A group of limb-fitting clinics wants a motorised right hand for adults who have lost the arm below the elbow. It is worked by muscle signals from skin electrodes. Each of the five digits moves on its own, and the thumb also turns under power between facing the fingers and lying beside them. A bending wrist and a forearm made to the wearer's measure come with it. Many wearers go back to manual work, so it will get knocked on benches and car doors. The clinics want to change a single finger themselves with hand tools. Expect 300 a year in this size.

What they ask: 10.8 N pinch between index and thumb tips, 35 N from the thumb against the side of the index, and open to shut in 1.5 s. It must keep its grip if the power goes. At rest it should survive 32 kg on a 20 mm handle in the crook of one finger, and 90 kg hung from the hand with the arm straight. The wrist should bend at least 35° each way by hand, and either hold firm at several angles or stay loose. Keep everything under 1.05 kg, the knuckles under 90 mm across, and the wrist joint to the longest fingertip under 220 mm. One charge has to last 14 hours with 700 grips. Work is dry; for dirty jobs the wearer pulls a glove over it.

It has to use the standard 38 mm quick-disconnect wrist coupling with four contacts, 7.4 V electrodes and pack, and a 12 V charger. For the first fitting, elbow to wrist is about 245 mm, the elbow is 79 mm across the bones and the upper arm 75 mm thick, and the elbow must bend to 120°. We have our own machining, printing and electronics assembly, and the usual outside suppliers for moulding, casting, forging, sheet work, gears, springs, rubber, textiles, heat treatment and plating.

The designer's answer:

**What the grips ask of the joints**

In a pinch the index is bent about 35° at the knuckle. The force on its pad then acts 51 mm from the knuckle's spindle. If the middle joint is driven from the knuckle at 1.09:1, its 27 mm lever adds 29 mm. So 10.8 N needs 10.8 × 0.081 = 0.87 N m. The thumb's pad is 57 mm from its spindle, so 35 N needs 2.0 N m. The handle is a harder case: 314 N at 16.4 mm is 5.15 N m on a finger at rest.

**Holding on without current**

A gear train that can be driven backward would need current for as long as the hand holds something, and a flat pack would drop the load. A brake in each digit needs room that isn't there. I use a single-start worm with a 6.3° lead angle. It wastes most of the motor's power while closing, but with enough friction it holds with the power off.

The worm sits in the digit and walks round a fixed 25-tooth sector. At 8.5 mm centres the handle load puts 5.15 / 0.00625 = 824 N on the teeth. That rules out bronze, so worm and sector are case-hardened 16MnCr5, running in MoS2 grease.

**A motor inside each finger**

Motors in the palm would pull the fingers by cords, and changing a finger would mean restringing it. A motor in the finger makes the digit one unit on one screw. A 10 mm gearmotor 41 mm long, set in line with the worm, would end 57 mm from the knuckle, past the middle joint at 52 mm. So I lay it 12 mm above the spindle and turn the drive with 1:1 bevels; the motor then ends at 39.7 mm.

The 64:1 gearhead and the worm make 1600:1. At 21,000 rpm the knuckle turns at 79°/s. At 1 A the motor gives 3.25 mN m, and with 20 % overall efficiency the knuckle gets about 1.04 N m. The index motor may draw 1.1 A, for 1.14 N m. The little finger is 4 mm shorter and has a weaker motor, with 0.52 N m.

A second motor for the middle joint would not fit. A fibre cord anchored beside the spindle bends it, and a coil spring straightens it. A screw under the fingertip sets the cord.

**The thumb: stronger, and able to give way**

The thumb has no middle joint, so a 3 W motor fits in line with its worm, without bevels. At 2 A it gives 2.08 N m, or 36 N at the pad.

A sixth motor turns the thumb through 95° by another worm. A knock would go straight into those teeth, so the wheel grips a 10° cone under two disc springs. With 650 N, a mean radius of 3.8 mm and friction near 0.1 it slips at about 1.5 N m. That is above the drive's 1.04 N m, and about 20 N at the open pad, so the other hand can push the thumb round.

**A wrist that locks by shape**

With the hand locked at full bend, 90 kg pulling on the knuckle bar along the forearm acts up to 56 mm from the hinge: 49 N m. A friction clamp on the 45 mm disc would need 49 / (0.0225 × 0.15) = 14.5 kN. A 5 mm cross bolt does it instead. Its flat tooth lies 1.9 mm deep in one of five parallel slots, 20° apart, in a hardened sector. On a 6 mm rib the flank sees 3.8 kN / 11.4 mm² = 330 MPa. Parallel flanks don't cam the bolt out. Pushed through, the bolt leaves the wrist free on two centring springs, and a ball plunger keeps it at either end.

Two steel cheek plates carry the hinge. Each has two 5 mm bosses sunk in the platform. The couple puts about 2.3 kN on a boss and the hinge's side load nearly 1 kN across it. Together that is 2.5 kN, which I keep off the M3 screws.

**Hanging the arm from the elbow**

A socket that grips over the elbow must spread past 79 mm every time it goes on. I use two rigid wings 85 mm apart and a webbing cuff that closes above the bones. With webbing and screw heads inside the wings, 80.4 mm stays clear. The front rim is trimmed to leave 77 mm for the upper arm at 120°.

Every socket differs, so it is printed from the wearer's measure: PETG, lying down so that the wings are pulled along the beads. The shell is printed ASA. Silicone frames press the electrodes on the skin and let them move 1.8 mm.

**Processes at 300 hands a year**

- Blocks, housings, frame and carrier are milled from 7075-T6 and anodised. Thin walls and aligned bores suit milling better than casting; pocket corners are rounded for the cutters.
- Covers are moulded in PC-ABS, with draft and shut-offs that lean. Cross holes are drilled afterwards, so the moulds need no side cores for them.
- Sleeves and fingertips are NBR pressed round mandrels. They button into cross holes and peel off for repair.
- Gearmotors, bevels, dowels, quick-disconnect, pack, electrodes, switch and jack are bought.

**Current and leads**

The worms are meant to hold and every drive ends on a solid stop, so the controller needs only each motor's current: no brakes, no encoders. All six motors stalled draw 5.0 A, and the controller cuts a stall after 0.2 s. The 5 A fuses bear that, and the coupling is rated at 6 A.

Each digit's motor leads are held in the sleeve, pass beside the knuckle and are clamped on the frame before a plug on the board. Supply and electrode signals cross the hinge under an elastic band. The forearm leads are long enough to lift the panel out with its board.

**Building and changing a finger**

Each finger is built complete: bushes, gearmotor, worm, sleeve, sector and block, then spindle, middle joint and cord. The swing drive, with the thumb on its carrier, goes on the platform, then the frame, fingers, board, wrist and covers. To change a finger, take off both palm covers (two screws each), unplug the motor, free its lead clamp and undo the block screw.

**Check against the brief**

- Index pinch: met by calculation, 14.2 N in the pinch pose and 11.2 N on very wide objects, with the finger fully open. At 1 A the open finger would give only 10.2 N, so the index motor's limit is 1.1 A. That is only 4 % in hand on the assumed efficiency, so the open pinch is to be measured, and the supplier asked whether the gearhead bears 1.1 A.
- Thumb on index: to be tested. The sum gives 36 N, but it rests on the assumed 20 % efficiency and has little in hand. The gearhead's rating is to be confirmed with its supplier.
- Closing: met, 90° in 1.14 s running light.
- Grip without power: to be tested with the grease. The worm locks if friction stays above about 0.07; if it doesn't, another grease or a smaller lead angle is needed.
- 32 kg on a finger: to be tested. I expect marked teeth and some yield at the block's slot roots. It is a survival load, but the yield stays open: the roots must be made stronger, unless the clinics agree to replace a finger after it.
- 90 kg, arm straight: missed at the socket's rim, and to be tested. Each wing carries 441 N; I estimate 27 MPa at the rim's notch against 35 for the print, which is 1.3 times the load. A break there means a fall, so the notch must bear twice the load, with 17.5 MPa at most. How far the socket's wall under the shell's edge must be thickened outward for that, and the shell widened to suit, has to be worked out; it will cost some weight. The coupling's permitted pull is to be asked of its maker, and the hold of the cuff's hook-and-loop lap calculated. With the wrist locked bent, the lower M2.5 frame screw would see about 2 kN, so that case is not promised. Wearers may hang that way all the same, and a screw of class 8.8 would yield at 2.2 kN, so the frame screws are of class 12.9, which breaks at 4.1 kN.
- Wrist: met, 36° toward the palm and 44° back. It bends 40° each way from its middle position, five locked positions or free. The bolt sits 7° back from straight, and a middle in line with it would leave only 33° toward the palm. So the sector's slots and stops are cut 3° round, and the middle stands 4° back.
- Mass: met as drawn, 956 g on the estimate. That leaves 94 g for the thicker socket wall and wider shell, whose weight isn't known yet.
- Size: met, 79.4 mm across the knuckles and 198 mm to the middle fingertip.
- Charge: met by calculation, and to be tested. 700 grips of 2.4 s at 1.7 A take 0.79 Ah and 14 hours of electronics 0.84 Ah. Stalls of half a second at 4.3 A at both ends of 700 full fists, shut and open, would take another 0.84 Ah, and a 2 Ah pack would fall 0.47 Ah short. So the controller cuts a stall after 0.2 s, which brings that to 0.33 Ah, and the pack holds 2.4 Ah; some 0.4 Ah is then left for its ageing.
- Elbow: met, 244 mm from the wrist's hinge, with 80.4 mm clear for 79 mm bones, and 77 mm for a 75 mm upper arm at 120°.
- Finger change, 38 mm coupling with four contacts, 7.4 V electrodes and pack, and 12 V charger: met; the charging jack takes 10 to 16 V.

Weak spots: only the thumb's swing has a slipping clutch, so a hard knock on a finger goes into its worm and sector. What knock they survive isn't shown; if a bench edge or car door breaks them, the fingers need a slipping link too. The worm flanks touch at points until they bed in, and their life needs a bench test. The hand has no seals and relies on the glove. Only thread-locker keeps the cord's setting. The centring springs work close to their allowed stress at the ends of travel, so their fatigue life must be calculated.

Open points, not yet in the model:

- Needed before release: socket's wall at the rim, with the shell to suit; stronger slot roots in the knuckle block, unless the clinics accept the yield.

design.py (build123d, millimetres) builds the pieces and their assembly, and ends with product, the parts list, where each made piece names the folder of its shop programs. Its other words: bodies: what moves as one, the first standing still; joins: how the copies of a body hold; joints: a tree, each at 0 in the pose drawn; stops: copies that meet at the end of a range; couples: gears, screws, belts and cables; followers: pushed along until they touch; springs: their two ends; cables: drawn only; order: each copy with the way it comes from, and how far; show: about six seconds of the product at work; stands: false if it is held, hung or bolted down; mounted: what a wall, door or bench holds; slings: cloth or cord fast to two bodies; yearly: how many are made in a year; spec: the ratings, loads, sizes and flows of such a product; drives: what moves each axis; tools: tool points with their payload; harnesses: wires and cables with their ends, holds and runs, cut to length. Part 1 of 4:

FILE: design.py
"""Myoelectric right hand with five worm-driven digits, powered thumb swing, flexing wrist and forearm."""
import functools
import math
from bisect import bisect
from itertools import accumulate

from build123d import *


# Outlines are corners (a, b) or (a, b, radius). Rows are sections (x, y0, y1, z0, z1, fullness, widest line).

# ---- Skeleton. The hand's origin is the wrist hinge: fingers toward -x, thumb toward -y, back up.
WRIST_HEIGHT = 120.3
FINGER_PITCH = 19
KNUCKLE_X = [-102, -107, -103, -96]  # index, middle, ring, little
KNUCKLE_Y = [(k - 1.5) * FINGER_PITCH for k in range(4)]
KNUCKLE_Z = -8
KNUCKLE_RANGE = (7, 97)
THUMB_RANGE = (61, 126)  # the thumb meets the side of the index before it meets its stop
FLEXION = [35.5, 95.5, 94, 87, 84]
MIDDLE_OPEN = 21.5  # bend of the middle joint when the knuckle is open
TENDON_RATIO = 1.09
PROXIMAL, PROXIMAL_RISE = 52, 9  # spindle to middle pivot, along and across the motor
SHORTER, MOTOR_SHORTER = 4, 7.6  # the little finger, and its motor
SWING_AT, SWING_TILT, SWING_RANGE = (-54, -22, -8.5), 8, (-90, 5)
THUMB_AT, THUMB_LEAN = (14.4, 0, -26.5), 62  # the thumb's spindle on its carrier
WRIST_NEUTRAL, WRIST_FLEXION, WRIST_RANGE, LOCK_STEP = 4, 20, 40, 20
BOLT_TILT = 7  # the lock bolt and the cheeks sit further back than the wrist's middle; the sector's slots make up for it

# ---- Digit drive. Origin on the spindle: x toward the tip, z toward the back.
MODULE, WHEEL_TEETH, WORM_PITCH_D, PRESSURE_ANGLE = 0.5, 25, 4.5, 20
WORM_LEAD = math.pi * MODULE
LEAD_ANGLE = math.degrees(math.atan(MODULE / WORM_PITCH_D))
CENTRES = (MODULE * WHEEL_TEETH + WORM_PITCH_D) / 2
WHEEL_D, WORM_D = MODULE * (WHEEL_TEETH + 1.6), WORM_PITCH_D + 2 * MODULE  # the wheel's stub teeth clear the worm's root
WHEEL_ROOT_D = MODULE * (WHEEL_TEETH - 2.5)
WORM_ROOT_D, WORM_L, BACKLASH, BEVEL_BACKLASH = 3.5, 5.5, 0.06, 0.06  # the worm pair's play comes off the worm, and allows 0.08 of error in the centres
FLANK = math.tan(math.radians(PRESSURE_ANGLE))
WORM_GAP_FLOOR = round(WORM_LEAD / 2 + BACKLASH - (WORM_PITCH_D - WORM_ROOT_D) * FLANK, 2)
# The wheels are hobbed at the worm's lead angle. Worms and wheels are case-hardened steel, and run in MoS2 grease.
WHEEL_W, SECTOR_W, WHEEL_HUB_D, WHEEL_HUB_W = 4, 4.6, 5.2, 6.5
# The sector sits in its block by form: its foot on the floor takes the grip, and its heel on the end of the tongue takes a push on the digit's back.
HEEL_X, HEEL_CORNER, HEEL_PLAY = -1, 0.5, 0.02
STOP_D, STOP_R, STOP_ANGLE, STOP_PIN_L, STOP_CORNER, STOP_ROOM = 2, 3.8, 225, 16, 1.2, 2.3  # this pin only ends the travel; it passes the sector with room all round
WORM_SHAFT_D, WORM_SHAFT_L, SHAFT_FLAT, FLAT_L = 2, 15, 0.7, 2.6
WORM_BORE, WORM_FLAT, SLIDING = 2.5, 1, 0.02  # worm and bevel slide onto flats; retaining compound keeps the shaft in the worm, and a punch drives it out for repair
BUSH_D, BUSH_L, LONG_BUSH_L, BUSH_FLANGE_D, BUSH_FLANGE = 3.5, 1.6, 3.3, 4.4, 0.4
PRESS, RUNNING, TAPPED = 0.02, 0.03, 6  # interference, running play, depth of M2.5 threads
BEVEL_MODULE, BEVEL_TEETH, BEVEL_D, BEVEL_BACK, BEVEL_TOE = 0.4, 14, 6.1, 4.4, 1.8
MOTOR_D, MOTOR_RISE, MOTOR_FACE, GEARHEAD_L, MOTOR_L = 10, 12, -1.5, 16.6, 24.6
MOTOR_BOSS_D, MOTOR_SCREW_R, MOTOR_SHAFT_L, MOTOR_WALL = 4, 3.5, 5.2, 1
TUBE_D, TUBE_BORE, TUBE_END, TUBE_BLEND = 11.6, 10.1, 45.5, 7.5
TUBE_SEAM_X, TUBE_SEAM_W, TUBE_SEAM_D = 4, 0.5, 11.2  # the seam over the back of the tube
CASE_HALF, CASE_ROOM, ARM_GAP, ARM_TOP, ARM_FRONT, LUG_D, LUG_HALF = 4.5, 3.3, 3.2, 6.4, -6.1, 4.8, 6.25
CASE = [(-12, -4.8, 1), (-4.5, -4.8), (1.5, -3), (8.8, -2.1, 1.5), (11, 0, 1), (11, 10), (-2.5, 10), (-2.5, 16), (-6.5, 16, 2), (-12, 10.5, 2)]  # its walls stand above the bevels
WORM_ROOM_X, WHEEL_ROOF, WHEEL_VAULT, WHEEL_WINDOW, LEAD_SLOT_L, LEAD_SLOT_W, LEAD_SLOT_TOP = -4.4, 6.3, 7.05, (5, 7.8, 2.6), 9.5, 5, 8
LEAD_NOTCH = (7.5, 0.8, 3)  # on the far side; it keeps a finger's leads below its tendon
SPINDLE_D, SPINDLE_L, SMALL_PIN_D = 3, 18, 1.5

# ---- Thumb drive. It has no middle joint, so its stronger motor lies in line with the worm, and its root is slimmer than a finger's.
THUMB_BACK, THUMB_FRONT, THUMB_END, THUMB_BLEND, THUMB_HEEL_R = -8, 11, 63, 2, 3
THUMB_CASE = [(THUMB_BACK, -0.5, 3), (-2, -6, 3), (4.2, -6, 3), (THUMB_FRONT, 0.4, 1), (THUMB_FRONT, CENTRES), (THUMB_BACK, CENTRES)]
THUMB_SEAM, THUMB_SEAM_R, THUMB_SEAM_D = [(THUMB_BACK - 1, 5.4, 7.2), (4.25, 5.4, 7.2), (4.25, 5.85, 9.8)], 2, 1.5  # the seam turns, and runs back along both sides
THUMB_MOTOR_FACE, THUMB_SHAFT_L, MOTOR_NOSE, WORM_ROOF = 16, 5.7, (8, 0.5, 3), 11.5  # the gearhead screws in by its nose: thread, pitch, length
THUMB_GEARHEAD_D, THUMB_GEARHEAD_L, THUMB_TUBE_D, THUMB_BORE = 12, 21.3, 13.6, 12.1  # the tube is wider inside the sleeve
THUMB_SHAFT_D, THUMB_SHAFT_FLAT, THUMB_COUPLING_D = 3, 1.1, 5.5
THUMB_POCKET_END, THUMB_MOUTH = 9.5, 1.6  # the wheel's pocket; low down it is open toward the tip, for the block's tongue
THUMB_LEAD_SLOT, THUMB_LEADS_AT, THUMB_LEADS_D = (56, 2.6, 5.7), (5, 2.8), 2  # the leads leave by a slot, and lie in a groove of the sleeve

# ---- Knuckle block and covers
BLOCK_HALF, BLOCK_ROOM, BLOCK_FLOOR, BLOCK_BACK, BLOCK_TAIL = 7.8, 6.3, -4.4, -13.8, -25
BLOCK_SCREW_X, BLOCK_UNDER, LAND_HALF, LAND_TOP, WIRE_LEDGE, TONGUE_HALF, TONGUE_ROOT = -19.5, -4, 3.5, 1, -2.4, 3, -4.2
HAUNCH_ROOM, HAUNCH_TOP, FLOOR_R = 4.75, -0.2, 0.5  # behind the lugs a finger's cheeks are thick: they carry the floor, and run on under the knuckle bar
BLOCK = [(BLOCK_TAIL, BLOCK_UNDER, 0.8), (-16.2, BLOCK_UNDER, 3.1), (-14.2, -5.4, 1), (-7.9, -5.4, 3.1), (-6.4, -6.4, 1), (2, -6.4, 2.5), (3.2, -1.2, 4.5), (8.6, 5.2, 2), (7.2, 9, 2), (2, 9, 2), (-11, LAND_TOP, 4.5), (BLOCK_TAIL, LAND_TOP, 1.6)]
BLOCK_BEVEL_Z, TAIL_TAPER = -4, (-17, 5)  # the palm cover closes round the bevelled belly and the narrowed tail
THUMB_SCREW_X, THUMB_UNDER, THUMB_FORK_BACK, THUMB_TONGUE_ROOT, THUMB_SEAT_FRONT = -17, -6.9, -6.3, -8, -13
THUMB_FLOOR_R = 1  # the back of the fork stands close behind the sector, and props the tongue
THUMB_BLOCK = [(BLOCK_TAIL, THUMB_UNDER, 2.5), (-3, THUMB_UNDER, 3), (3.4, -3, 2.5), (3.4, 3.4, 2), (-8, 3.4, 2), (-11, LAND_TOP, 3.1), (BLOCK_TAIL, LAND_TOP, 1.6)]
TENDON_PIN_AT, TENDON_PIN_D, TENDON_PIN_L, TENDON_NECK = (5.6, 6.6), 2, 3.6, (1.2, 0.25, 0.95)
CAP_HALF, CAP_WALL, CAP_DRAFT = 9, 1.05, 0.6
CAP_CROWN = [(-9, 20), (12, 19.6)]
CAP_SIDE = [(-7.5, -4.4, 1), (0, -4.2, 3), (6.5, 1.2, 4), (10.4, 3.3, 1.5), (11.4, 22), (-8.9, 22)]  # both ends lean 3 degrees, for the mould's shut-offs
THUMB_CAP = [(x, -half, half, -6, top, 3.1, -5) for x, half, top in [(-27, 8.3, 12.5), (-18, 8.4, 14.8), (-9, 8.9, 17.7), (-1, 9.2, 19.5), (5.5, 9.2, 19.4), (10.5, 9.1, 17.7),
                                                                     (13.4, 8.9, 14.6), (15.2, 8.5, 9.8), (16, 8.1, 6)]]  # its nose curls over the drive's root
THUMB_SWELL = [(x, -half, half, -6, top, 4.5, -4.6) for x, half, top in [(-26.5, 9.2, 9), (-20, 9.3, 11), (-12, 10.1, 13), (-0.8, 10.3, 13.8)]]  # the cushion on each side
THUMB_SWELL_R, THUMB_CAP_RIBS, RIB_INSIDE = 4, (-6.4, 0.6), 6.7  # the ribs stand on the block's cheeks
THUMB_CAP_SIDE = [(-24.2, -2), (-7, -2, 6), (-1.5, -4.2, 4), (2.8, -4.2, 3), (5.4, -0.6, 6), (11, 3.2, 4), (17, 11.5), (17.6, 22), (-25.6, 22)]

# ---- Middle joint and fingertip. Origin on the middle pivot.
KNOB_SEAT, KNOB_AXIS = TUBE_END - PROXIMAL, MOTOR_RISE - PROXIMAL_RISE
KNOB = [(KNOB_SEAT, -5.05, 5.05, -3.8, 8.3, (2.2, 5), 3), (0, -4.95, 4.95, -3.5, 7.7, (2.4, 5), 3), (3.4, -4.85, 4.85, -2.7, 7.6, (2.3, 3), 3), (8.8, -4.8, 4.8, -2.4, 7.5, (2.2, 2.6), 3)]
KNOB_SLOT, SPIGOT_L, SPIGOT_CORE, KNOB_PIN_X = (-3, 1.6, 4.2), 5.7, 6.4, -8.9
FIN, FIN_HALF, GUIDE_AT, HOOK_AT = (-9.9, -6.4, -4), 1.5, (-8, -4.7), (4.9, 0.5)
KEEPER_Y, KEEPER_HALF, KEEPER_TOP, KEEPER_TOE = 4, 0.5, -1.9, -2.4  # a rib beside the fin takes each end of the guide pin, and keeps a slack tendon on it
LINK_HALF, LINK_ROOM, LINK_EYE, LINK_END, LINK_BRIDGE, CORE_HALF = 6.8, 5.15, 3.7, 13.2, (9, -1), 4
LINK_SIDE = [(0, LINK_EYE), (7, 4.3), (LINK_END, 4.3), (20.5, 3.2, 2), (28, 1, 1), (28, -5, 1), (18, -5), (LINK_END, -5.6), (9, -5.6, 3), (-0.8, -3.6)]
ROD_AT, SPRING_PIN_AT, SPRING_SLOT, SPRING_FLOOR, TENDON_ROOM = (11.5, -3.8), (25, 0.3), (24.2, 1.7), -1.35, 16.4
# The tendon's bight runs over the rod and through a nut, which a screw draws 1.3 mm each way: 14 degrees at the fingertip. Thread-locker keeps the setting.
CORD_D, NUT_SIDE, NUT_L, NUT_X, NUT_EYE, NUT_EYE_D = 0.5, 3, 7.5, 13.6, 1.5, 1.3
CORD_Z, ADJUSTER_X, ADJUSTER_L, ADJUSTER_WELL, NUT_TAPPED = ROD_AT[1] + (SMALL_PIN_D + CORD_D) / 2, 26, 8, 3.2, 5
STUD_D, STUD_H, SLEEVE_STUD_AT, THUMB_STUD_AT, TIP_STUD_AT = 2.5, 0.6, (20, MOTOR_RISE), (38, CENTRES), (17, 1.2)  # sleeves and tips button into cross holes, and peel off for repair
PIVOT_D, PIVOT_L, PIVOT_HEAD_D, PIVOT_HEAD, PIVOT_THREAD, PIVOT_TAPPED = 4, 13.7, 5.6, 0.9, 4, 5
LOBE_D, LOBE_R, LOBE_DEPTH = 1.2, 0.9, 0.5
RETURN_SPRING = dict(wire=0.35, outer=3.1, coils=38, free=17.4)  # between the wire centres of its hooks; it pulls 1 N open and 2.4 N shut
SLEEVE = [(x, -half, half, low, top, (2.1, 2.7), 11) for x, half, low, top in [(11, 7.5, -0.9, 18.7), (17, 7.8, -1.2, 19.2), (24, 7.5, -0.2, 19.3), (31, 7.1, 0.8, 19.2), (38, 7.1, 0.6, 19),
                                                                              (45, 7.2, 0.6, 18.6), (50, 7, 1.4, 18.1), (55, 6.5, 3, 17.3)]]  # waisted behind the middle joint
SLEEVE_MOUTH = [(53, 23), (53, 15.5), (49.3, 13.8, 4), (36.5, -1), (60, -1), (60, 23)]
SLEEVE_LIP = 0.7  # the rounded rim of the sleeves
SLEEVE_FLOOR, SLEEVE_RIB, CLIP_X, CLIP_GAP, CLIP_HEIGHT = 3, 1.3, 23, 1.3, 1.9
THUMB = [(x, -half, half, low, top, 2.2, mid) for x, half, low, top, mid in [(12, 8.3, -2.4, 17.6, 8.2), (22, 8.8, -2.8, 18.6, 8.8), (36, 8.8, -2.3, 18.8, 9.4), (46, 9.2, -3.4, 18.8, 9.6), (54, 9.6, -5, 18.4, 8.8),
                                                                          (61, 9.3, -4.4, 17.6, 7.7), (66.7, 7.6, 0.9, 16, 8.5), (70.6, 4.8, 6.1, 14.3, 10.2), (72.2, 1.5, 9.4, 12.2, 10.8)]]
TIP = [(x, -half, half, *rest) for x, half, *rest in [(8.2, 6.8, -6.3, 6, 4, 0), (13, 6.9, -6.8, 5.9, 3.6, -0.3), (17, 6.5, -6.7, 5.5, 3.1, -0.6), (21.5, 5.8, -6.4, 5.1, 2.8, -0.8), (26, 6, -7.3, 5.6, 2.5, -0.8),
                                                     (31, 6.6, -8.3, 6, 2.3, -0.8), (36, 6.2, -6.9, 5.7, 2.2, -0.2), (39.6, 4.8, -4, 5, 2.1, 0.7), (41.7, 2.9, -1.1, 4.1, 2, 1.5),
                                                     (42.5, 0.9, 1, 2.7, 2, 1.8)]]  # flush with the link, then a waist and a full pad
INDEX_TIP = [(8.2, -7, 7, -6.4, 6.9, 3.2, 0), (14, -7.3, 7.3, -7.6, 6.4, 3.2, 0), (23, -7, 7, -8.6, 4.6, 2.6, -1), (27, -6.7, 6.7, -9, 2.5, (3, 2.5), -2), (33.5, -5.8, 5.8, -8.4, 0.5, (2.8, 2.3), -3),
             (38, -4.2, 4.2, -6, -1, (2.6, 2.1), -3.2), (39.8, -1.4, 1.4, -4, -2.4, 2, -3.2)]

# ---- Thumb swing. Origin on its axis, which is x.
CARRIER_HALF, CARRIER_NOSE, CARRIER_TAIL, CARRIER_BOSS_D, CARRIER_BOSS_HALF = 4.5, -9, 20.7, 8, 9.1
# Two disc springs press the wheel onto a 10 degree cone with 650 N. It slips at 1.5 N m, 20 N at the open thumb's pad: a hand or a knock turns the thumb and spares the teeth.
SWING_WHEEL_X, SWING_HUB_D, SWING_HUB_X, CONE_D, CONE_X, CONE_ANGLE = 28, 10.4, 25, 8.4, (25.3, 30), 10
DISC_SPRING, DISC_SPRING_CONE, CLUTCH_NUT = (10, 5.2, 0.5), 0.06, (5, 0.5, 8, 2.5)  # DIN 2093 A, pressed down from a cone of 0.25; thin nut ISO 4035
CLUTCH_NUT_X = SWING_HUB_X - 2 * DISC_SPRING[2] - DISC_SPRING_CONE
SWING_SPIGOT_D, SWING_SPIGOT_X, THREAD_RELIEF, CROSS_PIN_X, CROSS_PIN = 4, (13.5, 34), (4.3, 0.9), 17.2, (1.5, 8, 0.3)
NOSE_STEP_X, LEDGE_X = -7.3, -61  # the carrier's nose meets a ledge of the frame at both ends of the swing
NOSE_R = CARRIER_HALF * (1 - math.sin(math.radians(SWING_RANGE[1]))) / math.cos(math.radians(SWING_RANGE[1]))
PIVOT_BUSH = (3, 5, 4)  # sintered bush, ISO 2795, in a 5 H7 seat, where its bore closes to 3 H7; the depth to which it is pressed sets the carrier's end float
JOURNAL_D, SWING_PIN_L, SWING_PIN_SEAT = PIVOT_BUSH[0] - RUNNING, 10, 5.8
SWING_PLATE_X, SWING_ARM_X, SWING_RING_Y, SWING_TOP = 30.3, 25, (19.5, 25.5), 15
SWING_GEARHEAD_L, SWING_MOTOR_L, SWING_MOTOR_OFFSET, TRANSFER_L, SWING_SHAFT_L = 17, 24, 12, 4.5, 9.2
COUPLING_D, COUPLING_L, COUPLING_PLAY = 3.8, 5.2, 0.06
CLAMP_SLIT, CLAMP_LOW, CLAMP_SCREW_Z = (26.9, 29), -1.5, 0.9  # the slit ring round the gearhead
GUARD_WALL, GUARD_GAP, GUARD_END, GUARD_SCREW, GUARD_BOSS_D = 0.8, 0.35, 29, (10.2, 12.6), 4.4
SHROUD_HALF, SHROUD_WALL, SHROUD_FRONT = 10.4, 1.2, -7.4
SHROUD_SIDE = [(-9, 5.9), (-9, -7.6), (2, -7.2, 10), (11.5, -5.6, 7), (15, 0, 4), (12.5, 4.6, 2)]
EYELET_D, EYELET_HEAD_D, EYELET_BORE, EYELET_L, EYELET_HEAD = 5.5, 7.6, 4.2, 5, 0.5
EYELET_RING = (5.6, 0.2)  # sunk in its head

# ---- Palm
SEAM_Z, COVER_WALL, COVER_DRAFT, SHUT_OFF = -9, 1.5, 2.5, 3  # where cavity and core shut on each other, the edge leans
PALM = [(-116, -39.7, 39.7, -15.4, 14.5, (7, 7.6), SEAM_Z), (-95, -39.7, 39.7, -15.4, 14.6, (7, 7.6), SEAM_Z), (-84, -39.5, 39.7, -15.9, 15.2, (5.8, 6.6), SEAM_Z),
        (-72, -38.2, 38, -21, 16.8, (4.3, 2.6), SEAM_Z), (-58, -36.8, 35, -28.5, 19.2, (3.4, 2), SEAM_Z), (-45, -35.2, 32.5, -31, 21.2, (3.1, 2.2), SEAM_Z),
        (-34, -33.8, 30.5, -30, 22, (3, 2.7), SEAM_Z), (-25, -32, 29, -26.5, 20, (3.2, 3.4), SEAM_Z), (-20, -30.3, 27.8, -22.8, 16.8, (4, 4.6), SEAM_Z), (-17.3, -27.7, 26.6, -20, 14.2, (5, 5), SEAM_Z)]
BACK_EDGE = [(-104, -45), (-104, -21, 4), (-108.5, -14, 6), (-108, -4, 5), (-104, 1, 4), (-105, 12, 7), (-99, 20, 4), (-98.5, 30, 6), (-87.4, 36, 4), (-87.4, 45)]
BACK_SWEEP = [(-93.4, -40), (-93.7, -24.5, 8), (-108, -9.5)]  # the edge sweeps forward over the index knuckle; seen from between the back and the thumb's side
PALM_EDGE = [(BACK_SWEEP[0][0], -45), (BACK_SWEEP[0][0], -24, 60), (-96.4, -6, 45), (BACK_EDGE[-1][0], 21, 30), (BACK_EDGE[-1][0], 45)]  # one sweep close behind the knuckles
REVEAL, WINDOW_BLEND = 0.5, 1  # the groove along the covers' seam, and the rounded lip of the thumb's window
FLUTE_R, FLUTE_FLOOR = 13, [(-118, 12.1), (-76, 16.2)]  # a hollow runs back from between each pair of knuckles
THUMB_WINDOW = [(-66, -14), (-61, 0, 7), (-42, 2.2, 20), (-29, 1.6, 6), (-26.8, -14)]  # seen from the side
PALM_WINDOW = [(-65, -45), (-63.3, -9, 6.5), (-23.4, -9, 5.5), (-23.4, -27, 6.5), (-26.4, -31, 3), (-26.4, -45)]  # seen from the palm
BACK_SCREWS, PALM_SCREWS = [(KNUCKLE_X[0] - BLOCK_SCREW_X, KNUCKLE_Y[0]), (-49, -18)], [(-47.5, 6.5), (-34, 6.5)]
BOSS_D, BOSS_BORE, BOSS_FLOOR = 7.4, 5, 1.5
PLATFORM_X, PLATFORM_HALF, PLATFORM_Z, PLATFORM_R = (-19, -16), 22.7, (-17, 11), 7
DECK_Z, POST_TOP, POST_D = (3.5, 6), 9, 5
DECK_SIDES = [(-70, 33), (-52, 26), (-30, 25, 3), (-19, 10), (-19, -6), (-27, -6, 3.5), (-31, -13, 3), (-41, -13, 3.5), (-45, -22, 2),
              (-53, -22, 2), (-53, -16, 3.4), (-60.5, -16, 3.4), (-60.5, -27, 1), (-71, -27, 3.5), (-77, -33)]
WINDOW_X, WINDOW_Y, KEEL_Y = (-69.3, -51), (-11, 20), (2.7, 5.7)
BAR_FRONT, BAR_HALF, BAR_BACK = -14.5, 33, [(-70, 33), (-70, 23, 2), (-77, 15, 3.5), (-77, -33)]
WEB_X, WEB_Y, WEB_Z, WEB_NOTCH = -51, (4, 9), -16.6, (-44.5, -11)
FOOT_X, FOOT_Y = -27, (-6, 8)
POST_X, POST_Y, POST_Z = -68.5, (-27, -17.5), -11.5  # the thumb's front pivot
FRAME_SCREWS, HOUSING_SCREWS = [(-2.5, 6.3), (4.5, 6.3), (6.5, -13.8)], [(-14, -13.3), (-3, -13.3)]
BOARD_X, BOARD_Y, BOARD_T = (-75, -31), (-12.5, 24), 1
BOARD_SCREWS = [(-72, -9.5), (-72, 21), (-34, -9.5), (-34, 21)]
MOTOR_SOCKETS = [(-71.7, -3.25 + 6 * k, 270) for k in range(4)] + [(-65.8, -6.2, 0), (-58.3, -9.2, 0)]  # x, y, turn: four fingers on the front edge, thumb and swing on the side
WRIST_PADS, TIE_AT, TIE_SPAN = (-50, -4.5), (-33.4, -3.4), 4.4  # a cable tie through the board takes the pull of the wrist's harness
BOARD_HOLES = BOARD_SCREWS + [(TIE_AT[0], TIE_AT[1] + s * TIE_SPAN / 2) for s in (1, -1)]
LEAD_CLAMPS = [(-85.5, -15.5, 80, -1), (-87.5, -1.5, 30, -1), (-85, 12.5, -35, 1), (-79.5, 26, -90, 1), (-59.5, -13.5, -90, -1)]  # on the deck: x, y, heading of a digit's leads, side of the screw
LEAD_CLAMP_W, LEAD_CLAMP_FOOT, LEAD_CLAMP_WALL, LEAD_CLAMP_SCREW = 4, 1.3, 0.9, 3.6
TRIP_VOLTS, SHUNTS, WINDINGS = 0.1, [0.091, 0.1, 0.1, 0.2, 0.05, 0.1], [4.9, 4.9, 4.9, 9.8, 2.9, 4.9]  # ohms; the controller chops each bridge at its own motor's current

# ---- Wrist
EAR_X, EAR_Y, EAR_Z, BRIDGE_X, BRIDGE_HALF, BRIDGE_ROOM = -8.4, 15.4, (-11.2, 7.7), -9.2, 3.4, 7
BOLT_R, BOLT_D, BOLT_TRAVEL, BOLT_END_D, BOLT_Y = 13, 5, 8, 2.5, (-25.7, 37.9)
BOLT_TOOTH, TOOTH_PLAY, TOOTH_ROOT, TOOTH_LEAD_IN = 2, 0.1, 0.8, 0.4
BOLT_SEAT = 1.5  # locked, the tooth reaches this far into the far side of the bridge
BUTTON_D, BUTTON_L, BUTTON_HUB = 11, 4, (5, 1.6)  # on the little finger's side
# The bolt is pushed through: in by its button to free the wrist, back by its stem on the thumb's side to lock it. A ball plunger keeps it at either end.
PLUNGER, PLUNGER_BALL, PLUNGER_STROKE, PLUNGER_Y, PLUNGER_BOSS, DIMPLE_D = (4, 0.7, 9), 2.5, 0.8, -12.9, (7, -6.2, -1.1), 2  # thread, pitch, length; the boss's diameter, face and height
CHEEK_T, CHEEK_NOSE, CHEEK_FRONT, CHEEK_HALF, CHEEK_SCREW = 3, 4.8, -16, 10.6, 5.4
CHEEK_BOSS_D, CHEEK_BOSS_PLAY, CHEEK_BOSS_L, CHEEK_SEAT_L, CHEEK_SCREW_L = 5, 0.08, 2, 2.2, 8
CHEEK_STEP_R, CHEEK_STEP, CHEEK_POCKET_D, CHEEK_POCKET, CHEEK_RECESS = 9.2, 0.7, 6.8, 1.6, (7, 5, 0.8)
TRUNNION_D, TRUNNION_L, TRUNNION_LUG, TRUNNION_FLOOR = 4, 8, (3.6, 15.2), 16.5
DISC_D, DISC_X, DISC_GROOVE = 45, (0.5, 6), (3, 0.5, 0.4)
RIB_R, RIB_CROP, RIB_HALF, RIB_GAP, DRUM_R, DRUM_HALF = 13.9, 11.9, 3, 0.25, 7.7, 6
DRUM_SCREW, DRUM_TAPPED, DRUM_SCREW_SUNK, DRUM_PIN_L, DRUM_PIN_DEPTH = 8, 4.5, 3.1, 10, 4.7
SPRING_Y, SPRING_OFFSET, SEAT_D, SEAT_DEPTH, DISC_SEAT_DEPTH = 11, 8, 8.4, 1.5, 4.5
SEAT_SHIFT = 0.83  # with the wrist bent, the springs lean on the walls of the disc's seats
CENTRING_SPRINGS = [dict(wire=wire, outer=7, coils=coils, free=free) for wire, coils, free in ((0.95, 10.75, 27), (1, 12, 28.5))]  # upper, lower; both press over the whole travel; unlocked, they carry the level hand about 25 degrees below straight
CABLE_Y, CABLE_HOLE, CABLE_BORE, CABLE_WALL, BARB_ROOM, PLATFORM_CABLE_Z, DISC_CABLE_Z = -11, 6.5, 5, 3, 7.6, 6.8, 9
PLUG_SCREWS = [(s * 10.5, 0) for s in (1, -1)]
BAND_W, BAND_T, BAND_FOOT, BAND_CREST, BAND_RADII = 25, 1, -15.4, (-5.5, 16.8), (2, 9, 5)  # the woven elastic band that arches over hinge, lock and leads; full flexion stretches it by a fifth
BAND_Z, BAND_SLOT = 13.9, (1.5, 3)  # it is glued into a slot of the disc, and onto the platform under the back cover
COUPLER_D, COUPLER_COLLAR_D, COUPLER_L, COUPLER_CUP_D, COUPLER_BALLS, BALL_RING_X = 38, 43, 14, 42, 20, 21  # standard quick-disconnect wrist

# ---- Forearm. Origin on the wrist hinge, x toward the elbow.
ARM_FRONT_X, RING_D, RING_L, RING_GROOVE, END_RING_D, END_RING_L = 12, 48, 19, (46.4, 19, 21), 61, 13
SHELL = [(ARM_FRONT_X, 33), (45, 35.2), (82, 37.8), (114, 39.8), (140, 41.2), (170, 42.3), (212, 43)]
SHELL_WALL = 2.4
SOCKET = [(122, 8), (128, 18), (145, 26), (175, 30.5), (200, 35.5)]
SOCKET_WALL, ELECTRODE, ELECTRODE_X, ELECTRODE_R, ELECTRODE_TILT, ELECTRODE_ROOM = 2.5, (27, 18, 9.5), 165, 25.8, 7, 0.5  # its face lies along the wall, 1 proud of it
# Each electrode lies by its two lugs in the socket's wall. A rubber frame, drawn 0.3 into the lugs, presses it on the skin with 4 N a mm; a pad in the shell ends its travel.
MOUNT, MOUNT_Z, MOUNT_GRIP, MOUNT_STUD = (41, 30, 2), 3.9, 0.2, (3, 4.6, 5.5)  # the frame and its four studs (neck, head, foot)
ELECTRODE_LUG, ELECTRODE_LUG_Z, ELECTRODE_TRAVEL = (33, 12), (2.5, 4.2), 1.8
MOUNT_STUDS = [(a * 16.5, b * 11.5) for a in (1, -1) for b in (1, -1)]
# The front of shell and socket is trimmed for a 75 mm upper arm, bent 120 degrees. The socket's rounded brim covers the shell's edge.
ELBOW_X, ELBOW_BEND, UPPER_ARM_ROOM, BRIM, BRIM_LIP, BRIM_R, BRIM_X = 244, 120, 77, 9, 2, 2, 173.5
# The arm hangs by two webbing hangers from a cuff that is closed above the epicondyles. They pivot on the elbow's axis in two rigid wings, which stand clear of the elbow.
WING_Y, WING_WALL, WING_FLARE_X, WING_SIDE = 42.5, 5.7, 227, [(213, -24), (230, -13, 20), (257, -13, 12), (257, 13, 12), (228, 13, 20), (213, 16)]
CUFF_X, CUFF_INSIDE, CUFF_R, CUFF_T, CUFF_LAP, CUFF_TONGUE = (269, 307), (64, 68), 24, 1.5, 0.05, 14  # its hook-and-loop lap closes it to the wearer's arm
CUFF_BACK = -79  # the open cuff swings back to the rim, out of the limb's way
HANGER_W, HANGER_END_X, HANGER_END_R, HANGER_BEND_X, HANGER_R, HANGER_ANGLE = 19, 232, 9, 253, 6, 35
CUFF_POST, CUFF_POST_HOLE, CUFF_NIP = (6, 12, 1), 6.2, 0.2  # the post's barrel, head and head's height; the head nips the webbing
SOCKET_SEAT_X, SOCKET_SCREW_X, SOCKET_SCREWS, SOCKET_SCREW_STEP, SOCKET_SCREW_R, SOCKET_HOLE, INSERT_R, INSERT = 188, 193, 6, 48, 42.4, 3.6, 40, (4, 6)
PACK, PACK_X, PACK_Z = (69, 33, 20), 70, 27
PANEL_L, PANEL_W, PANEL_X, PANEL_R, PANEL_TURN, PANEL_TILT, PANEL_WALL = 68, 24, 85, 40.3, 20, 3.8, 1.6
PANEL_SEAM = (-1.9, -1.4, 0.3)  # round its side: from, to, depth
SWITCH_X, SWITCH_BODY, SWITCH_TRAVEL, JACK_X = -19, (15, 8, 9), 3.5, 12
# Two screws free the panel. It lifts out with the power board, which carries the charger, the fuses and the plugs.
PANEL_SCREWS, PANEL_WINDOW, PANEL_INSERT_Z, SMALL_INSERT, PANEL_POST_D = [(-30.5, 0), (30.5, 0)], (54.6, 20), -2.6, (3, 4), 6.4
POWER_BOARD, POWER_SCREWS, TERMINAL_HOLE = (53, 19, 1.6), [(-7.5, -5.5), (23, 5.5)], 1.4
SWITCH_PINS, JACK_PINS = [(-3, 0), (3, 0)], [(0, 0), (0, -2.6)]


# ======== Features ========
CUT, KEEP = Mode.SUBTRACT, Mode.INTERSECT
PLANES = {"x": (Plane.YZ, (1, 0, 0)), "y": (Plane.XZ, (0, 1, 0)), "z": (Plane.XY, (0, 0, 1))}


def outline(corners):
    """A polygon whose corners are rounded where they name a radius."""
    with BuildSketch() as s:
        Polygon(*[c[:2] for c in corners], align=None)
        for c in corners:
            if len(c) > 2:
                fillet(s.vertices().sort_by_distance((c[0], c[1], 0))[0], c[2])
    return s.sketch


def rect(a0, a1, b0, b1, radius=0):
    return outline([(a, b, radius) if radius else (a, b) for a, b in ((a0, b0), (a1, b0), (a1, b1), (a0, b1))])


def discs(d, *centres):
    with BuildSketch() as s:
        with Locations(*(centres or [(0, 0)])):
            Circle(d / 2)
    return s.sketch


def flatted(d, flat):
    """A round with a flat on its +x side."""
    with BuildSketch() as s:
        Circle(d / 2)
        add(rect(flat, d, -d, d), mode=CUT)
    return s.sketch


def laid_at(axis, sketch, at):
    plane, way = PLANES[axis]
    return sketch.moved(Location(Vector(way) * at) * plane.location)


def prism(axis, sketch, start, end, mode=Mode.ADD):
    """Extrudes a sketch along an axis. Its coordinates are y, z for x; x, z for y; x, y for z."""
    return extrude(laid_at(axis, sketch, start), end - start, dir=PLANES[axis][1], mode=mode)


def taper(axis, first, start, last, end, mode=Mode.ADD):
    """A drafted feature between two sketches."""
    return loft([laid_at(axis, first, start).face(), laid_at(axis, last, end).face()], ruled=True, mode=mode)


def turned(profile, axis="z", mode=Mode.ADD):
    """Revolves a profile of (diameter, place along the axis)."""
    if axis == "x":
        return revolve(outline([(at, d / 2) for d, at in profile]).face(), Axis.X, mode=mode)
    return revolve(laid_at("y", outline([(d / 2, at) for d, at in profile]), 0).face(), Axis.Z, mode=mode)


def bore(place, d, start, end):
    """A hole along the z of a place."""
    with Locations(place * Pos(0, 0, (start + end) / 2)):
        Cylinder(d / 2, abs(end - start), mode=CUT)


def ring_profile(d, hole, start, end, edge):
    inner = [(hole + 2 * edge, end), (hole, end - edge), (hole, start + edge), (hole + 2 * edge, start)] if hole else [(0, end), (0, start)]
    return [(d - 2 * edge, start), (d, start + edge), (d, end - edge), (d - 2 * edge, end), *inner]


def spot(place, x=0, y=0, z=0):
    return [round(v, 4) for v in (place * Pos(x, y, z)).position]


def way(place, x=0, y=0, z=0):
    return [round(v, 6) for v in ((place * Pos(x, y, z)).position - place.position)]


def seen_along_y(place, x, z):
    return tuple(spot(place, x, 0, z)[::2])


def between(a, b):
    """A place at a whose z points to b."""
    return Plane(origin=a, z_dir=Vector(b) - Vector(a)).location


TO_X, FROM_X, TO_Y, FROM_Y, DOWN = Rot(0, 90, 0), Rot(0, -90, 0), Rot(-90, 0, 0), Rot(90, 0, 0), Rot(180, 0, 0)  # where a piece's z points


# ======== Sculpted bodies ========
def section(x, y0, y1, z0, z1, n, mid, slope, side):
    """The outline across X at x: y0 to y1 wide at height mid, z0 to z1 high. n: 2 an ellipse, 3 full, 6 nearly square; (above, below) if they differ. Both halves lean in from mid by slope, the draft."""
    y, half, edges = (y0 + y1) / 2, (y1 - y0) / 2, []
    for high, power in zip((z1 - mid, z0 - mid), n if isinstance(n, tuple) else (n, n)):
        if abs(high) < 1e-6:
            edges.append(Edge.make_line((x, y1, mid), (x, y0, mid)))
            continue
        lean = min(slope * abs(high), 0.6 * half)
        turns = [k * math.pi / 400 for k in range(401)]
        rise = [abs(math.sin(t)) ** (2 / power) if 0 < k < 400 else 0 for k, t in enumerate(turns)]
        fine = [Vector(x, y + (half - lean * r) * math.copysign(abs(math.cos(t)) ** (2 / power), math.cos(t)), mid + high * r) for t, r in zip(turns, rise)]
        run = [0, *accumulate((b - a).length for a, b in zip(fine, fine[1:]))]
        spots = [(bisect(run, s := run[-1] * k / 12) - 1, s) for k in range(1, 12)]
        points = [fine[0], *(fine[i] + (fine[i + 1] - fine[i]) * ((s - run[i]) / (run[i + 1] - run[i])) for i, s in spots), fine[-1]]
        ways = [Vector(0, -lean, way * high).normalized() * (run[-1] / 12) for way in (1, -1)]
        edges.append(Edge.make_spline(points, ways, parameters=list(range(13)), scale=False))
    return Wire([edges[side < 0], Edge.make_line((x, y0, mid), (x, y1, mid))] if side else edges)


def rounded(s, depth, how):
    """Rows that close the end s over depth: a "dome", a barrel about "y" or "z" (which narrows at its tip, for draft), or "flat" with an edge of that radius."""
    x, y0, y1, z0, z1, n, mid = s
    y, out = (y0 + y1) / 2, []
    for f in (0.12, 0.2, 0.3, 0.4, 0.5, 0.6, 0.7, 0.8, 0.87, 0.93, 0.97, 0.99, 1):
        fy, fz = {"dome": (f, f), "y": (1, f), "z": (f, 1 - (1 - f) ** 4 * 1.3), "flat": (1, 1)}[how]
        edge = abs(depth) * (1 - f) * (how == "flat")
        out.append((x + depth * (1 - math.sqrt(1 - f * f)), y + (y0 - y) * fy + edge, y + (y1 - y) * fy - edge, mid + (z0 - mid) * fz + edge, mid + (z1 - mid) * fz - edge, n, mid))
    return out


def even(rows):
    """Rows at even steps, on curves that pass through the given ones and never overshoot them: a loft through uneven sections bulges."""
    flat = [(*r[:5], *(r[5] if isinstance(r[5], tuple) else (r[5], r[5])), r[6]) for r in rows]
    steps = [math.hypot(b[0] - a[0], max(abs(v - u) for u, v in zip(a[1:5], b[1:5]))) for a, b in zip(flat, flat[1:])]
    rates = [[(v - u) / h for u, v in zip(a, b)] for a, b, h in zip(flat, flat[1:], steps)]
    slopes = [rates[0], *([2 * p * q / (p + q) if p * q > 0 else 0 for p, q in zip(a, b)] for a, b in zip(rates, rates[1:])), rates[-1]]
    out, count = [], min(max(round(sum(steps) / 15), 20), 40)
    for i in range(count):
        s, k = i * sum(steps) / (count - 1), 0
        while k < len(steps) - 1 and s > steps[k]:
            s, k = s - steps[k], k + 1
        t, h = s / steps[k], steps[k]
        r = [(1 + 2 * t) * (1 - t) ** 2 * a + t * (1 - t) ** 2 * h * p + t * t * (3 - 2 * t) * b + t * t * (t - 1) * h * q for a, b, p, q in zip(flat[k], flat[k + 1], slopes[k], slopes[k + 1])]
        out.append((*r[:5], (r[5], r[6]), r[7]))
    return out


def laid(rows, wall, start, end, past):
    rows = [(*r[:5], r[5] if len(r) > 5 else 2.5, r[6] if len(r) > 6 else (r[3] + r[4]) / 2) for r in rows]
    if wall:
        slope = lambda k, i: (rows[min(k + 1, len(rows) - 1)][i] - rows[max(k - 1, 0)][i]) / (rows[min(k + 1, len(rows) - 1)][0] - rows[max(k - 1, 0)][0])
        rows = [(r[0], *(r[i] + wall * math.hypot(1, slope(k, i)) * (1 if i % 2 else -1) for i in range(1, 5)), *r[5:]) for k, r in enumerate(rows)]
    for way, how in ((1, start), (-1, end)):
        first, rest = (rows[0], rows[1:]) if way > 0 else (rows[-1], rows[-2::-1])
        first = (first[0] + way * (wall if how else -past * bool(wall)), *first[1:])
        rows = ((rounded(first, way * max(how[0] - wall, 1), how[1]) if how else [first]) + rest)[::way]
    return even(rows)


def body(rows, wall=0.0, start=None, end=None, side=0, past=1.0, draft=1.5, at=Plane.XY):
    """A smooth solid along X through rows (x, y0, y1, z0, z1, n, mid); n and mid may be left off; mid = z0 (a flat bottom) is for solid bodies with square or dome ends only.
    start, end: (depth, "dome", "y", "z" or "flat") closes that end inside the first or last x, round or with an edge radius, and the next row lies further in than depth; None cuts it square and leaves it open.
    With wall: the room inside, which runs past an open end. side: 1 or -1 gives only what lies above or below mid; a room then reaches 1 past it, so that a half shell is the one less the other. at: where X, Y and Z lie."""
    rows = [(*r[:6], r[6] - side * bool(wall)) for r in laid(rows, wall, start, end, past)]
    near = [(rows[max(k - 1, 0)], rows[min(k + 1, len(rows) - 1)]) for k in range(len(rows))]
    steep = [min(math.hypot(1, max(abs(b[1] - a[1]), abs(b[2] - a[2])) / (b[0] - a[0])), 4) for a, b in near]
    return Solid.make_loft([at * section(*r, math.tan(math.radians(draft)) * s, side) for r, s in zip(rows, steep)])


# ======== Places of the links ========
HAND = Pos(0, 0, WRIST_HEIGHT)
NEUTRAL = Rot(0, -BOLT_TILT, 0)
CHEEKS = HAND * NEUTRAL
ARM = HAND * Rot(0, WRIST_FLEXION - WRIST_NEUTRAL, 0)
ON_SWING = Pos(*SWING_AT) * Rot(0, SWING_TILT, 0)
SWING = HAND * ON_SWING
ON_CARRIER = Pos(*THUMB_AT) * Rot(0, THUMB_LEAN, 0)
ON_SHELL = Rot(PANEL_TURN, 0, 0) * Pos(PANEL_X, 0, -PANEL_R) * Rot(0, PANEL_TILT, 0) * DOWN
PANEL = ARM * ON_SHELL
ON_PANEL = Pos(0, 0, -SWITCH_BODY[2]) * DOWN
POWER = PANEL * ON_PANEL
ON_SOCKET = [turn * Pos(ELECTRODE_X, 0, ELECTRODE_R) * Rot(0, -ELECTRODE_TILT, 0) for turn in (TO_Y, FROM_Y)]
ELECTRODES = [ARM * place for place in ON_SOCKET]
SHORT = [0, 0, 0, SHORTER, 0]
MIDDLE_BEND = [MIDDLE_OPEN + TENDON_RATIO * (a - KNUCKLE_RANGE[0]) for a in FLEXION[:4]]
BLOCKS = [HAND * Pos(x, y, KNUCKLE_Z) * Rot(0, 0, 180) for x, y in zip(KNUCKLE_X, KNUCKLE_Y)] + [SWING * ON_CARRIER]
DIGITS = [block * Rot(0, a, 0) for block, a in zip(BLOCKS, FLEXION)]
KNOBS = [digit * Pos(PROXIMAL - less, 0, PROXIMAL_RISE) for digit, less in zip(DIGITS[:4], SHORT)]
TIPS = [knob * Rot(0, b, 0) for knob, b in zip(KNOBS, MIDDLE_BEND)]
SWING_WORM = SWING * Plane(origin=(SWING_WHEEL_X, 0, CENTRES), x_dir=(0, 0, -1), z_dir=(0, 1, 0)).location
SWING_WHEEL = SWING * Plane(origin=(SWING_WHEEL_X, 0, 0), x_dir=(0, 0, 1), z_dir=(1, 0, 0)).location
THUMB_WORM = DIGITS[4] * Pos(0, 0, CENTRES) * TO_X
WORM_SEATS = [digit * Pos(-CENTRES, 0, 0) for digit in DIGITS[:4]] + [THUMB_WORM, SWING_WORM]
WORMS = [seat * Rot(0, 0, WHEEL_TEETH * a) for seat, a in zip(WORM_SEATS, FLEXION[:4] + [FLEXION[4] + 90, 0])]
MOTORS = [digit * Plane(origin=(MOTOR_FACE, 0, MOTOR_RISE), x_dir=(0, 0, -1), z_dir=(-1, 0, 0)).location for digit in DIGITS[:4]]
IN_LINE = Pos(0, 0, THUMB_MOTOR_FACE) * DOWN
MOTOR_SHAFTS = [motor * Rot(0, 0, 180 / BEVEL_TEETH - WHEEL_TEETH * a) for motor, a in zip(MOTORS, FLEXION)]

HOOK_REACH = (SMALL_PIN_D + RETURN_SPRING["wire"]) / 2  # a hook bears on the far side of its pin
RETURN_PINS = [(Vector(spot(knob, HOOK_AT[0], 0, HOOK_AT[1])), Vector(spot(tip, SPRING_PIN_AT[0], 0, SPRING_PIN_AT[1]))) for knob, tip in zip(KNOBS, TIPS)]
RETURNS = [Plane(origin=a, x_dir=(b - a).cross(Vector(0, 1, 0)), z_dir=b - a).location * Pos(0, 0, -HOOK_REACH) for a, b in RETURN_PINS]
RETURN_FITTED = [round((b - a).length + 2 * HOOK_REACH, 2) for a, b in RETURN_PINS]
STOP_AT = seen_along_y(Rot(0, -STOP_ANGLE, 0), STOP_R, 0)
SOCKET_SCREW_PLACES = [Rot(180 + SOCKET_SCREW_STEP * (k + 0.5 - SOCKET_SCREWS / 2), 0, 0) * Pos(SOCKET_SCREW_X, 0, 0) for k in range(SOCKET_SCREWS)]
ON_DECK = [Pos(x, y, DECK_Z[1]) * Rot(0, 0, heading + 90 * (1 - side)) for x, y, heading, side in LEAD_CLAMPS]
LEAD_CLAMP_SCREWS = [tuple(spot(place, 0, LEAD_CLAMP_SCREW)[:2]) for place in ON_DECK]
BOLT_AT = seen_along_y(NEUTRAL, -BOLT_R, 0)
EAR_SCREWS = [seen_along_y(NEUTRAL, -BOLT_R, s * CHEEK_SCREW) for s in (1, -1)]
SPRING_SEATS = [(SPRING_Y, round(BOLT_AT[1] + s * SPRING_OFFSET, 1)) for s in (1, -1)]
CENTRING_ENDS = [(spot(HAND, PLATFORM_X[1] - SEAT_DEPTH + lean[0], *seat), spot(ARM, DISC_X[0] + DISC_SEAT_DEPTH - lean[1], SPRING_Y, s * SPRING_OFFSET + SEAT_SHIFT))
                 for seat, s, lean in zip(SPRING_SEATS, (1, -1), ((0.18, 1.14), (0.33, 1.29)))]  # with the wrist bent, each end stands on its rim
CENTRING_FITTED = [round(math.dist(*ends), 2) for ends in CENTRING_ENDS]
BALL_SEAT = (BOLT_D - DIMPLE_D) / 2 + PLUNGER_BALL / math.sqrt(2)  # from the bolt's axis to the ball's centre
DETENT = CHEEKS * Pos(BALL_SEAT - PLUNGER_BALL / 2 + PLUNGER_STROKE - BOLT_R, PLUNGER_Y, 0) * FROM_X
BAND = [*((x, PLATFORM_Z[1] + BAND_T / 2) for x in (PLATFORM_X[0], BAND_FOOT)), BAND_CREST,
        *(seen_along_y(HAND.inverse() * ARM, DISC_X[0] + x, BAND_Z) for x in (-1, BAND_SLOT[1]))]  # the corners of its middle line


# ======== Digit ========
def fork_room(back, half, corner, foot):
    with BuildPart() as p:
        prism("z", rect(back, 15, -half, half, corner), BLOCK_FLOOR, 10)
        fillet(p.edges().group_by(Axis.Z)[0], foot)
    return p.part


def forked_block(side, fork, root, screw, ledge):
    prism("y", outline(side), -BLOCK_HALF, BLOCK_HALF)
    add(fork, mode=CUT)  # the wheel's foot lies on its floor
    end, edge = HEEL_X - HEEL_PLAY, 0.8 * HEEL_CORNER
    prism("y", outline([(end, -8), (15, -8), (15, BLOCK_FLOOR), (end - edge, BLOCK_FLOOR), (end, BLOCK_FLOOR - edge)]), -BLOCK_ROOM, BLOCK_ROOM, CUT)  # the heel bears on the tongue's end
    for s in (1, -1):
        prism("z", rect(root, 15, s * TONGUE_HALF, s * BLOCK_ROOM, 1.55), -8, ledge, CUT)  # the housing's walls swing through
        prism("z", rect(BLOCK_TAIL - 1, -11, s * LAND_HALF, s * 9), ledge, 10, CUT)  # beside the locating land
    prism("z", discs(2.7, (screw, 0)), -8, 2, CUT)
    prism("y", discs(SPINDLE_D - PRESS), -9, 9, CUT)
    prism("y", discs(STOP_D, STOP_AT), -9, 9, CUT)


def belly_section():
    """A finger's block across its bevelled edges."""
    half, z = BLOCK_HALF, BLOCK_BEVEL_Z
    return outline([(-half, 10), (-half, z), (3 - half, z - 3), (half - 3, z - 3), (half, z), (half, 10)])


def make_knuckle_block():
    x, half = TAIL_TAPER
    with BuildPart() as p:
        forked_block(BLOCK, fork_room(BLOCK_BACK, HAUNCH_ROOM, 1.55, FLOOR_R), TONGUE_ROOT, BLOCK_SCREW_X, HAUNCH_TOP)
        prism("z", rect(BLOCK_BACK, 15, -BLOCK_ROOM, BLOCK_ROOM, 2.1), HAUNCH_TOP, 10, CUT)  # the leads pass over the haunches
        prism("y", discs(TENDON_PIN_D, TENDON_PIN_AT), -9, 9, CUT)
        prism("x", belly_section(), BLOCK_TAIL, 15, KEEP)
        for s in (1, -1):
            prism("z", outline([(x, s * BLOCK_HALF), (BLOCK_TAIL, s * BLOCK_HALF), (BLOCK_TAIL, s * half)]), -8, 0, CUT)
    return p.part


def make_thumb_block():
    with BuildPart() as p:
        forked_block(THUMB_BLOCK, fork_room(THUMB_FORK_BACK, BLOCK_ROOM, 2.1, THUMB_FLOOR_R), THUMB_TONGUE_ROOT, THUMB_SCREW_X, WIRE_LEDGE)
        prism("z", rect(THUMB_SEAT_FRONT, 0, -BLOCK_ROOM, BLOCK_ROOM, 2.1), WIRE_LEDGE, 10, CUT)  # the leads pass from the fork to the ledge
    return p.part


def involute(r, base):
    return math.tan(math.acos(base / r)) - math.acos(base / r)


def worm_wheel(width):
    """A right-hand helical wheel about z; one tooth is centred on +x."""
    pitch_r, root = MODULE * WHEEL_TEETH / 2, WHEEL_ROOT_D / 2
    base = pitch_r * math.cos(math.radians(PRESSURE_ANGLE))
    half_gap = lambda r: math.pi / WHEEL_TEETH / 2 + involute(max(r, base), base) - involute(pitch_r, base)
    radii = [root + 0.18 * k for k in range(7)]
    with BuildPart() as gap:
        for z in (-width / 2 - 0.1, 0, width / 2 + 0.1):
            twist = z * MODULE / WORM_PITCH_D / pitch_r
            with BuildSketch(Plane.XY.offset(z)):
                with BuildLine():
                    left, right = (Spline([(r * math.cos(twist + s * half_gap(r)), r * math.sin(twist + s * half_gap(r))) for r in radii]) for s in (1, -1))
                    Line(left @ 0, right @ 0)
                    Line(left @ 1, right @ 1)
                make_face()
        loft()
    with BuildPart() as p:
        Cylinder(WHEEL_D / 2, width)
        with PolarLocations(0, WHEEL_TEETH, 180 / WHEEL_TEETH):
            add(gap.part, mode=CUT)
    return p.part


SECTOR_PLACE = TO_Y * Rot(0, 0, 180)


def make_wheel_sector():
    with BuildPart() as p:
        add(worm_wheel(SECTOR_W).moved(SECTOR_PLACE))
        prism("y", outline([(-8, -8), (HEEL_X, -8), (HEEL_X, BLOCK_FLOOR, HEEL_CORNER), (-8, BLOCK_FLOOR)]), -4, 4, CUT)  # foot and heel
        prism("y", discs(WHEEL_HUB_D), -WHEEL_HUB_W / 2, WHEEL_HUB_W / 2)
        prism("y", discs(SPINDLE_D), -4, 4, CUT)
        prism("y", discs(STOP_ROOM, STOP_AT), -4, 4, CUT)
    return p.part


def stop_sweep(travel):
    """The angles between which the corners of a stop pin's room are centred."""
    short = math.degrees(math.asin((STOP_CORNER - STOP_D / 2) / STOP_R))
    return STOP_ANGLE + travel[0] + short, STOP_ANGLE + travel[1] - short


def stop_notch():
    """The room that the stop pin sweeps in the walls of a finger's housing; it is open outward."""
    first, last = stop_sweep(KNUCKLE_RANGE)
    with BuildSketch() as s:
        with BuildLine():
            inner, outer = (CenterArc((0, 0), r, first, last - first) for r in (STOP_R, 3 * STOP_R))
            Line(inner @ 0, outer @ 0)
            Line(inner @ 1, outer @ 1)
        make_face()
        offset(amount=STOP_CORNER)
    return s.sketch


def keyhole(rise, blend):
    """The motor's tube, blended into the sides of the case."""
    with BuildSketch() as s:
        add(discs(TUBE_D, (0, rise)))
        add(rect(-CASE_HALF, CASE_HALF, 3, rise))
        fillet(s.vertices().filter_by_position(Axis.Y, 4, rise - 1), blend)
    return s.sketch


def tube_seam(rise):
    r = TUBE_SEAM_D / 2
    with BuildSketch() as s:
        add(rect(-TUBE_D, TUBE_D, rise - 3, rise + TUBE_D))
        add(outline([(-r, 0), (r, 0), (r, rise + r, r - 0.01), (-r, rise + r, r - 0.01)]), mode=CUT)
    return s.sketch


def housing(less=0):
    end, wall = TUBE_END - less, MOTOR_FACE - MOTOR_WALL
    with BuildPart() as p:
        prism("y", outline(CASE), -CASE_HALF, CASE_HALF)
        prism("y", stop_notch(), -CASE_HALF, CASE_HALF, CUT)
        prism("x", keyhole(MOTOR_RISE, TUBE_BLEND), wall, CASE[4][0])
        prism("x", tube_seam(MOTOR_RISE), TUBE_SEAM_X, TUBE_SEAM_X + TUBE_SEAM_W, CUT)
        prism("x", discs(TUBE_D, (0, MOTOR_RISE)), CASE[4][0], end)
        prism("y", discs(LUG_D), -LUG_HALF, LUG_HALF)
        prism("x", discs(TUBE_BORE, (0, MOTOR_RISE)), MOTOR_FACE, end, CUT)
        chamfer(p.faces().sort_by(Axis.X)[-1].inner_wires()[0].edges(), 0.3)
        prism("x", rect(-CASE_ROOM, CASE_ROOM, -ARM_GAP, ARM_GAP, 1.05), -13, WORM_ROOM_X, CUT)  # worm, between the two arms
        prism("x", rect(-CASE_ROOM, CASE_ROOM, ARM_TOP, 20, 1.55), -13, wall, CUT)  # bevels
        prism("z", rect(ARM_FRONT, 14, -CASE_ROOM, CASE_ROOM, 1.55), -6, WHEEL_ROOF, CUT)  # wheel
        prism("z", rect(ARM_FRONT, WHEEL_WINDOW[0], -CASE_ROOM, CASE_ROOM, 1.55), 0, WHEEL_VAULT, CUT)
        prism("z", rect(MOTOR_FACE, WHEEL_WINDOW[0], -WHEEL_WINDOW[2], WHEEL_WINDOW[2], 1.55), 0, WHEEL_WINDOW[1], CUT)
        prism("z", rect(end - LEAD_SLOT_L, end + 3, -LEAD_SLOT_W / 2, LEAD_SLOT_W / 2, 1.55), 5, LEAD_SLOT_TOP, CUT)  # the leads leave here
        prism("y", rect(LEAD_NOTCH[0], 14, *LEAD_NOTCH[1:], 1.05), -CASE_HALF, 0, CUT)
        prism("z", discs(BUSH_D, (-CENTRES, 0)), -6, ARM_TOP + 1, CUT)
        prism("x", discs(MOTOR_BOSS_D + RUNNING, (0, MOTOR_RISE)), wall, MOTOR_FACE, CUT)
        prism("x", discs(1.7, *[(0, MOTOR_RISE + s * MOTOR_SCREW_R) for s in (1, -1)]), wall, MOTOR_FACE, CUT)
        prism("y", discs(SPINDLE_D + RUNNING), -7, 7, CUT)
        prism("y", discs(SMALL_PIN_D + 0.05, (PROXIMAL - less + KNOB_PIN_X, MOTOR_RISE)), -7, 7, CUT)
        prism("y", discs(STUD_D, SLEEVE_STUD_AT), -7, 7, CUT)
    return p.part


def make_drive_housing():
    return housing()


def make_short_drive_housing():
    return housing(SHORTER)


def thumb_seam(side, above=0):
    with BuildLine() as path:
        FilletPolyline(*[(x, side * (y + above), z) for x, y, z in THUMB_SEAM], radius=THUMB_SEAM_R)
    return path.wire()


def make_thumb_housing():
    path = thumb_seam(-1, THUMB_SEAM_D / 2)
    with BuildPart() as seams:
        with BuildSketch(Plane(origin=path @ 0, x_dir=(0, -1, 0), z_dir=path % 0)):
            Circle(THUMB_SEAM_D / 2)
        sweep(path=path)
        mirror(about=Plane.XZ)
    axis, top, (nose, pitch, length) = (0, CENTRES), CENTRES + TUBE_D / 2 + 0.1, MOTOR_NOSE
    first, last = stop_sweep(THUMB_RANGE)
    with BuildSketch() as stop_slot:
        with BuildLine(mode=Mode.PRIVATE):
            sweeps = CenterArc((0, 0), STOP_R, first, last - first)
        SlotArc(sweeps, 2 * STOP_CORNER)
    with BuildPart() as p:
        prism("y", outline(THUMB_CASE), -CASE_HALF, CASE_HALF)
        prism("x", keyhole(CENTRES, THUMB_BLEND), THUMB_BACK, THUMB_FRONT)
        prism("y", outline([(THUMB_BACK, -8), (THUMB_FRONT, -8), (THUMB_FRONT, top), (THUMB_BACK, top, THUMB_HEEL_R)]), -7, 7, KEEP)
        add(seams.part, mode=CUT)
        prism("x", tube_seam(CENTRES), TUBE_SEAM_X, TUBE_SEAM_X + TUBE_SEAM_W, CUT)
        prism("x", discs(THUMB_TUBE_D, axis), THUMB_FRONT, THUMB_END)
        prism("y", discs(LUG_D), -LUG_HALF, LUG_HALF)
        prism("x", discs(THUMB_BORE, axis), THUMB_MOTOR_FACE, THUMB_END, CUT)
        chamfer(p.faces().sort_by(Axis.X)[-1].inner_wires()[0].edges(), 0.3)
        prism("x", discs(nose, axis), THUMB_MOTOR_FACE - length - 1, THUMB_MOTOR_FACE, CUT)  # M8 x 0.5
        prism("x", discs(nose - pitch, axis), ARM_GAP + LONG_BUSH_L - 0.1, THUMB_MOTOR_FACE, CUT)  # coupling
        prism("x", discs(BUSH_D, axis), THUMB_BACK, THUMB_FRONT, CUT)
        prism("z", rect(THUMB_BACK - 3, THUMB_POCKET_END, -CASE_ROOM, CASE_ROOM, 3.1), -8, -ARM_FRONT, CUT)  # wheel
        prism("z", rect(0, THUMB_FRONT, -CASE_ROOM, CASE_ROOM), -8, THUMB_MOUTH, CUT)
        prism("z", rect(-ARM_GAP, ARM_GAP, -CASE_ROOM, CASE_ROOM, 1.3), 0, WORM_ROOF, CUT)  # worm
        prism("y", stop_slot.sketch, -7, 7, CUT)
        prism("y", rect(THUMB_LEAD_SLOT[0], THUMB_END + 3, *THUMB_LEAD_SLOT[1:], 1.3), 0, 7, CUT)
        prism("y", discs(SPINDLE_D + RUNNING), -7, 7, CUT)
        prism("y", discs(STUD_D, THUMB_STUD_AT), -7, 7, CUT)
    return p.part


WORM_END = [(3.4, WORM_L / 2), (WORM_D, WORM_L / 2 - 0.9)]  # the chamfer trims the thread's run-out
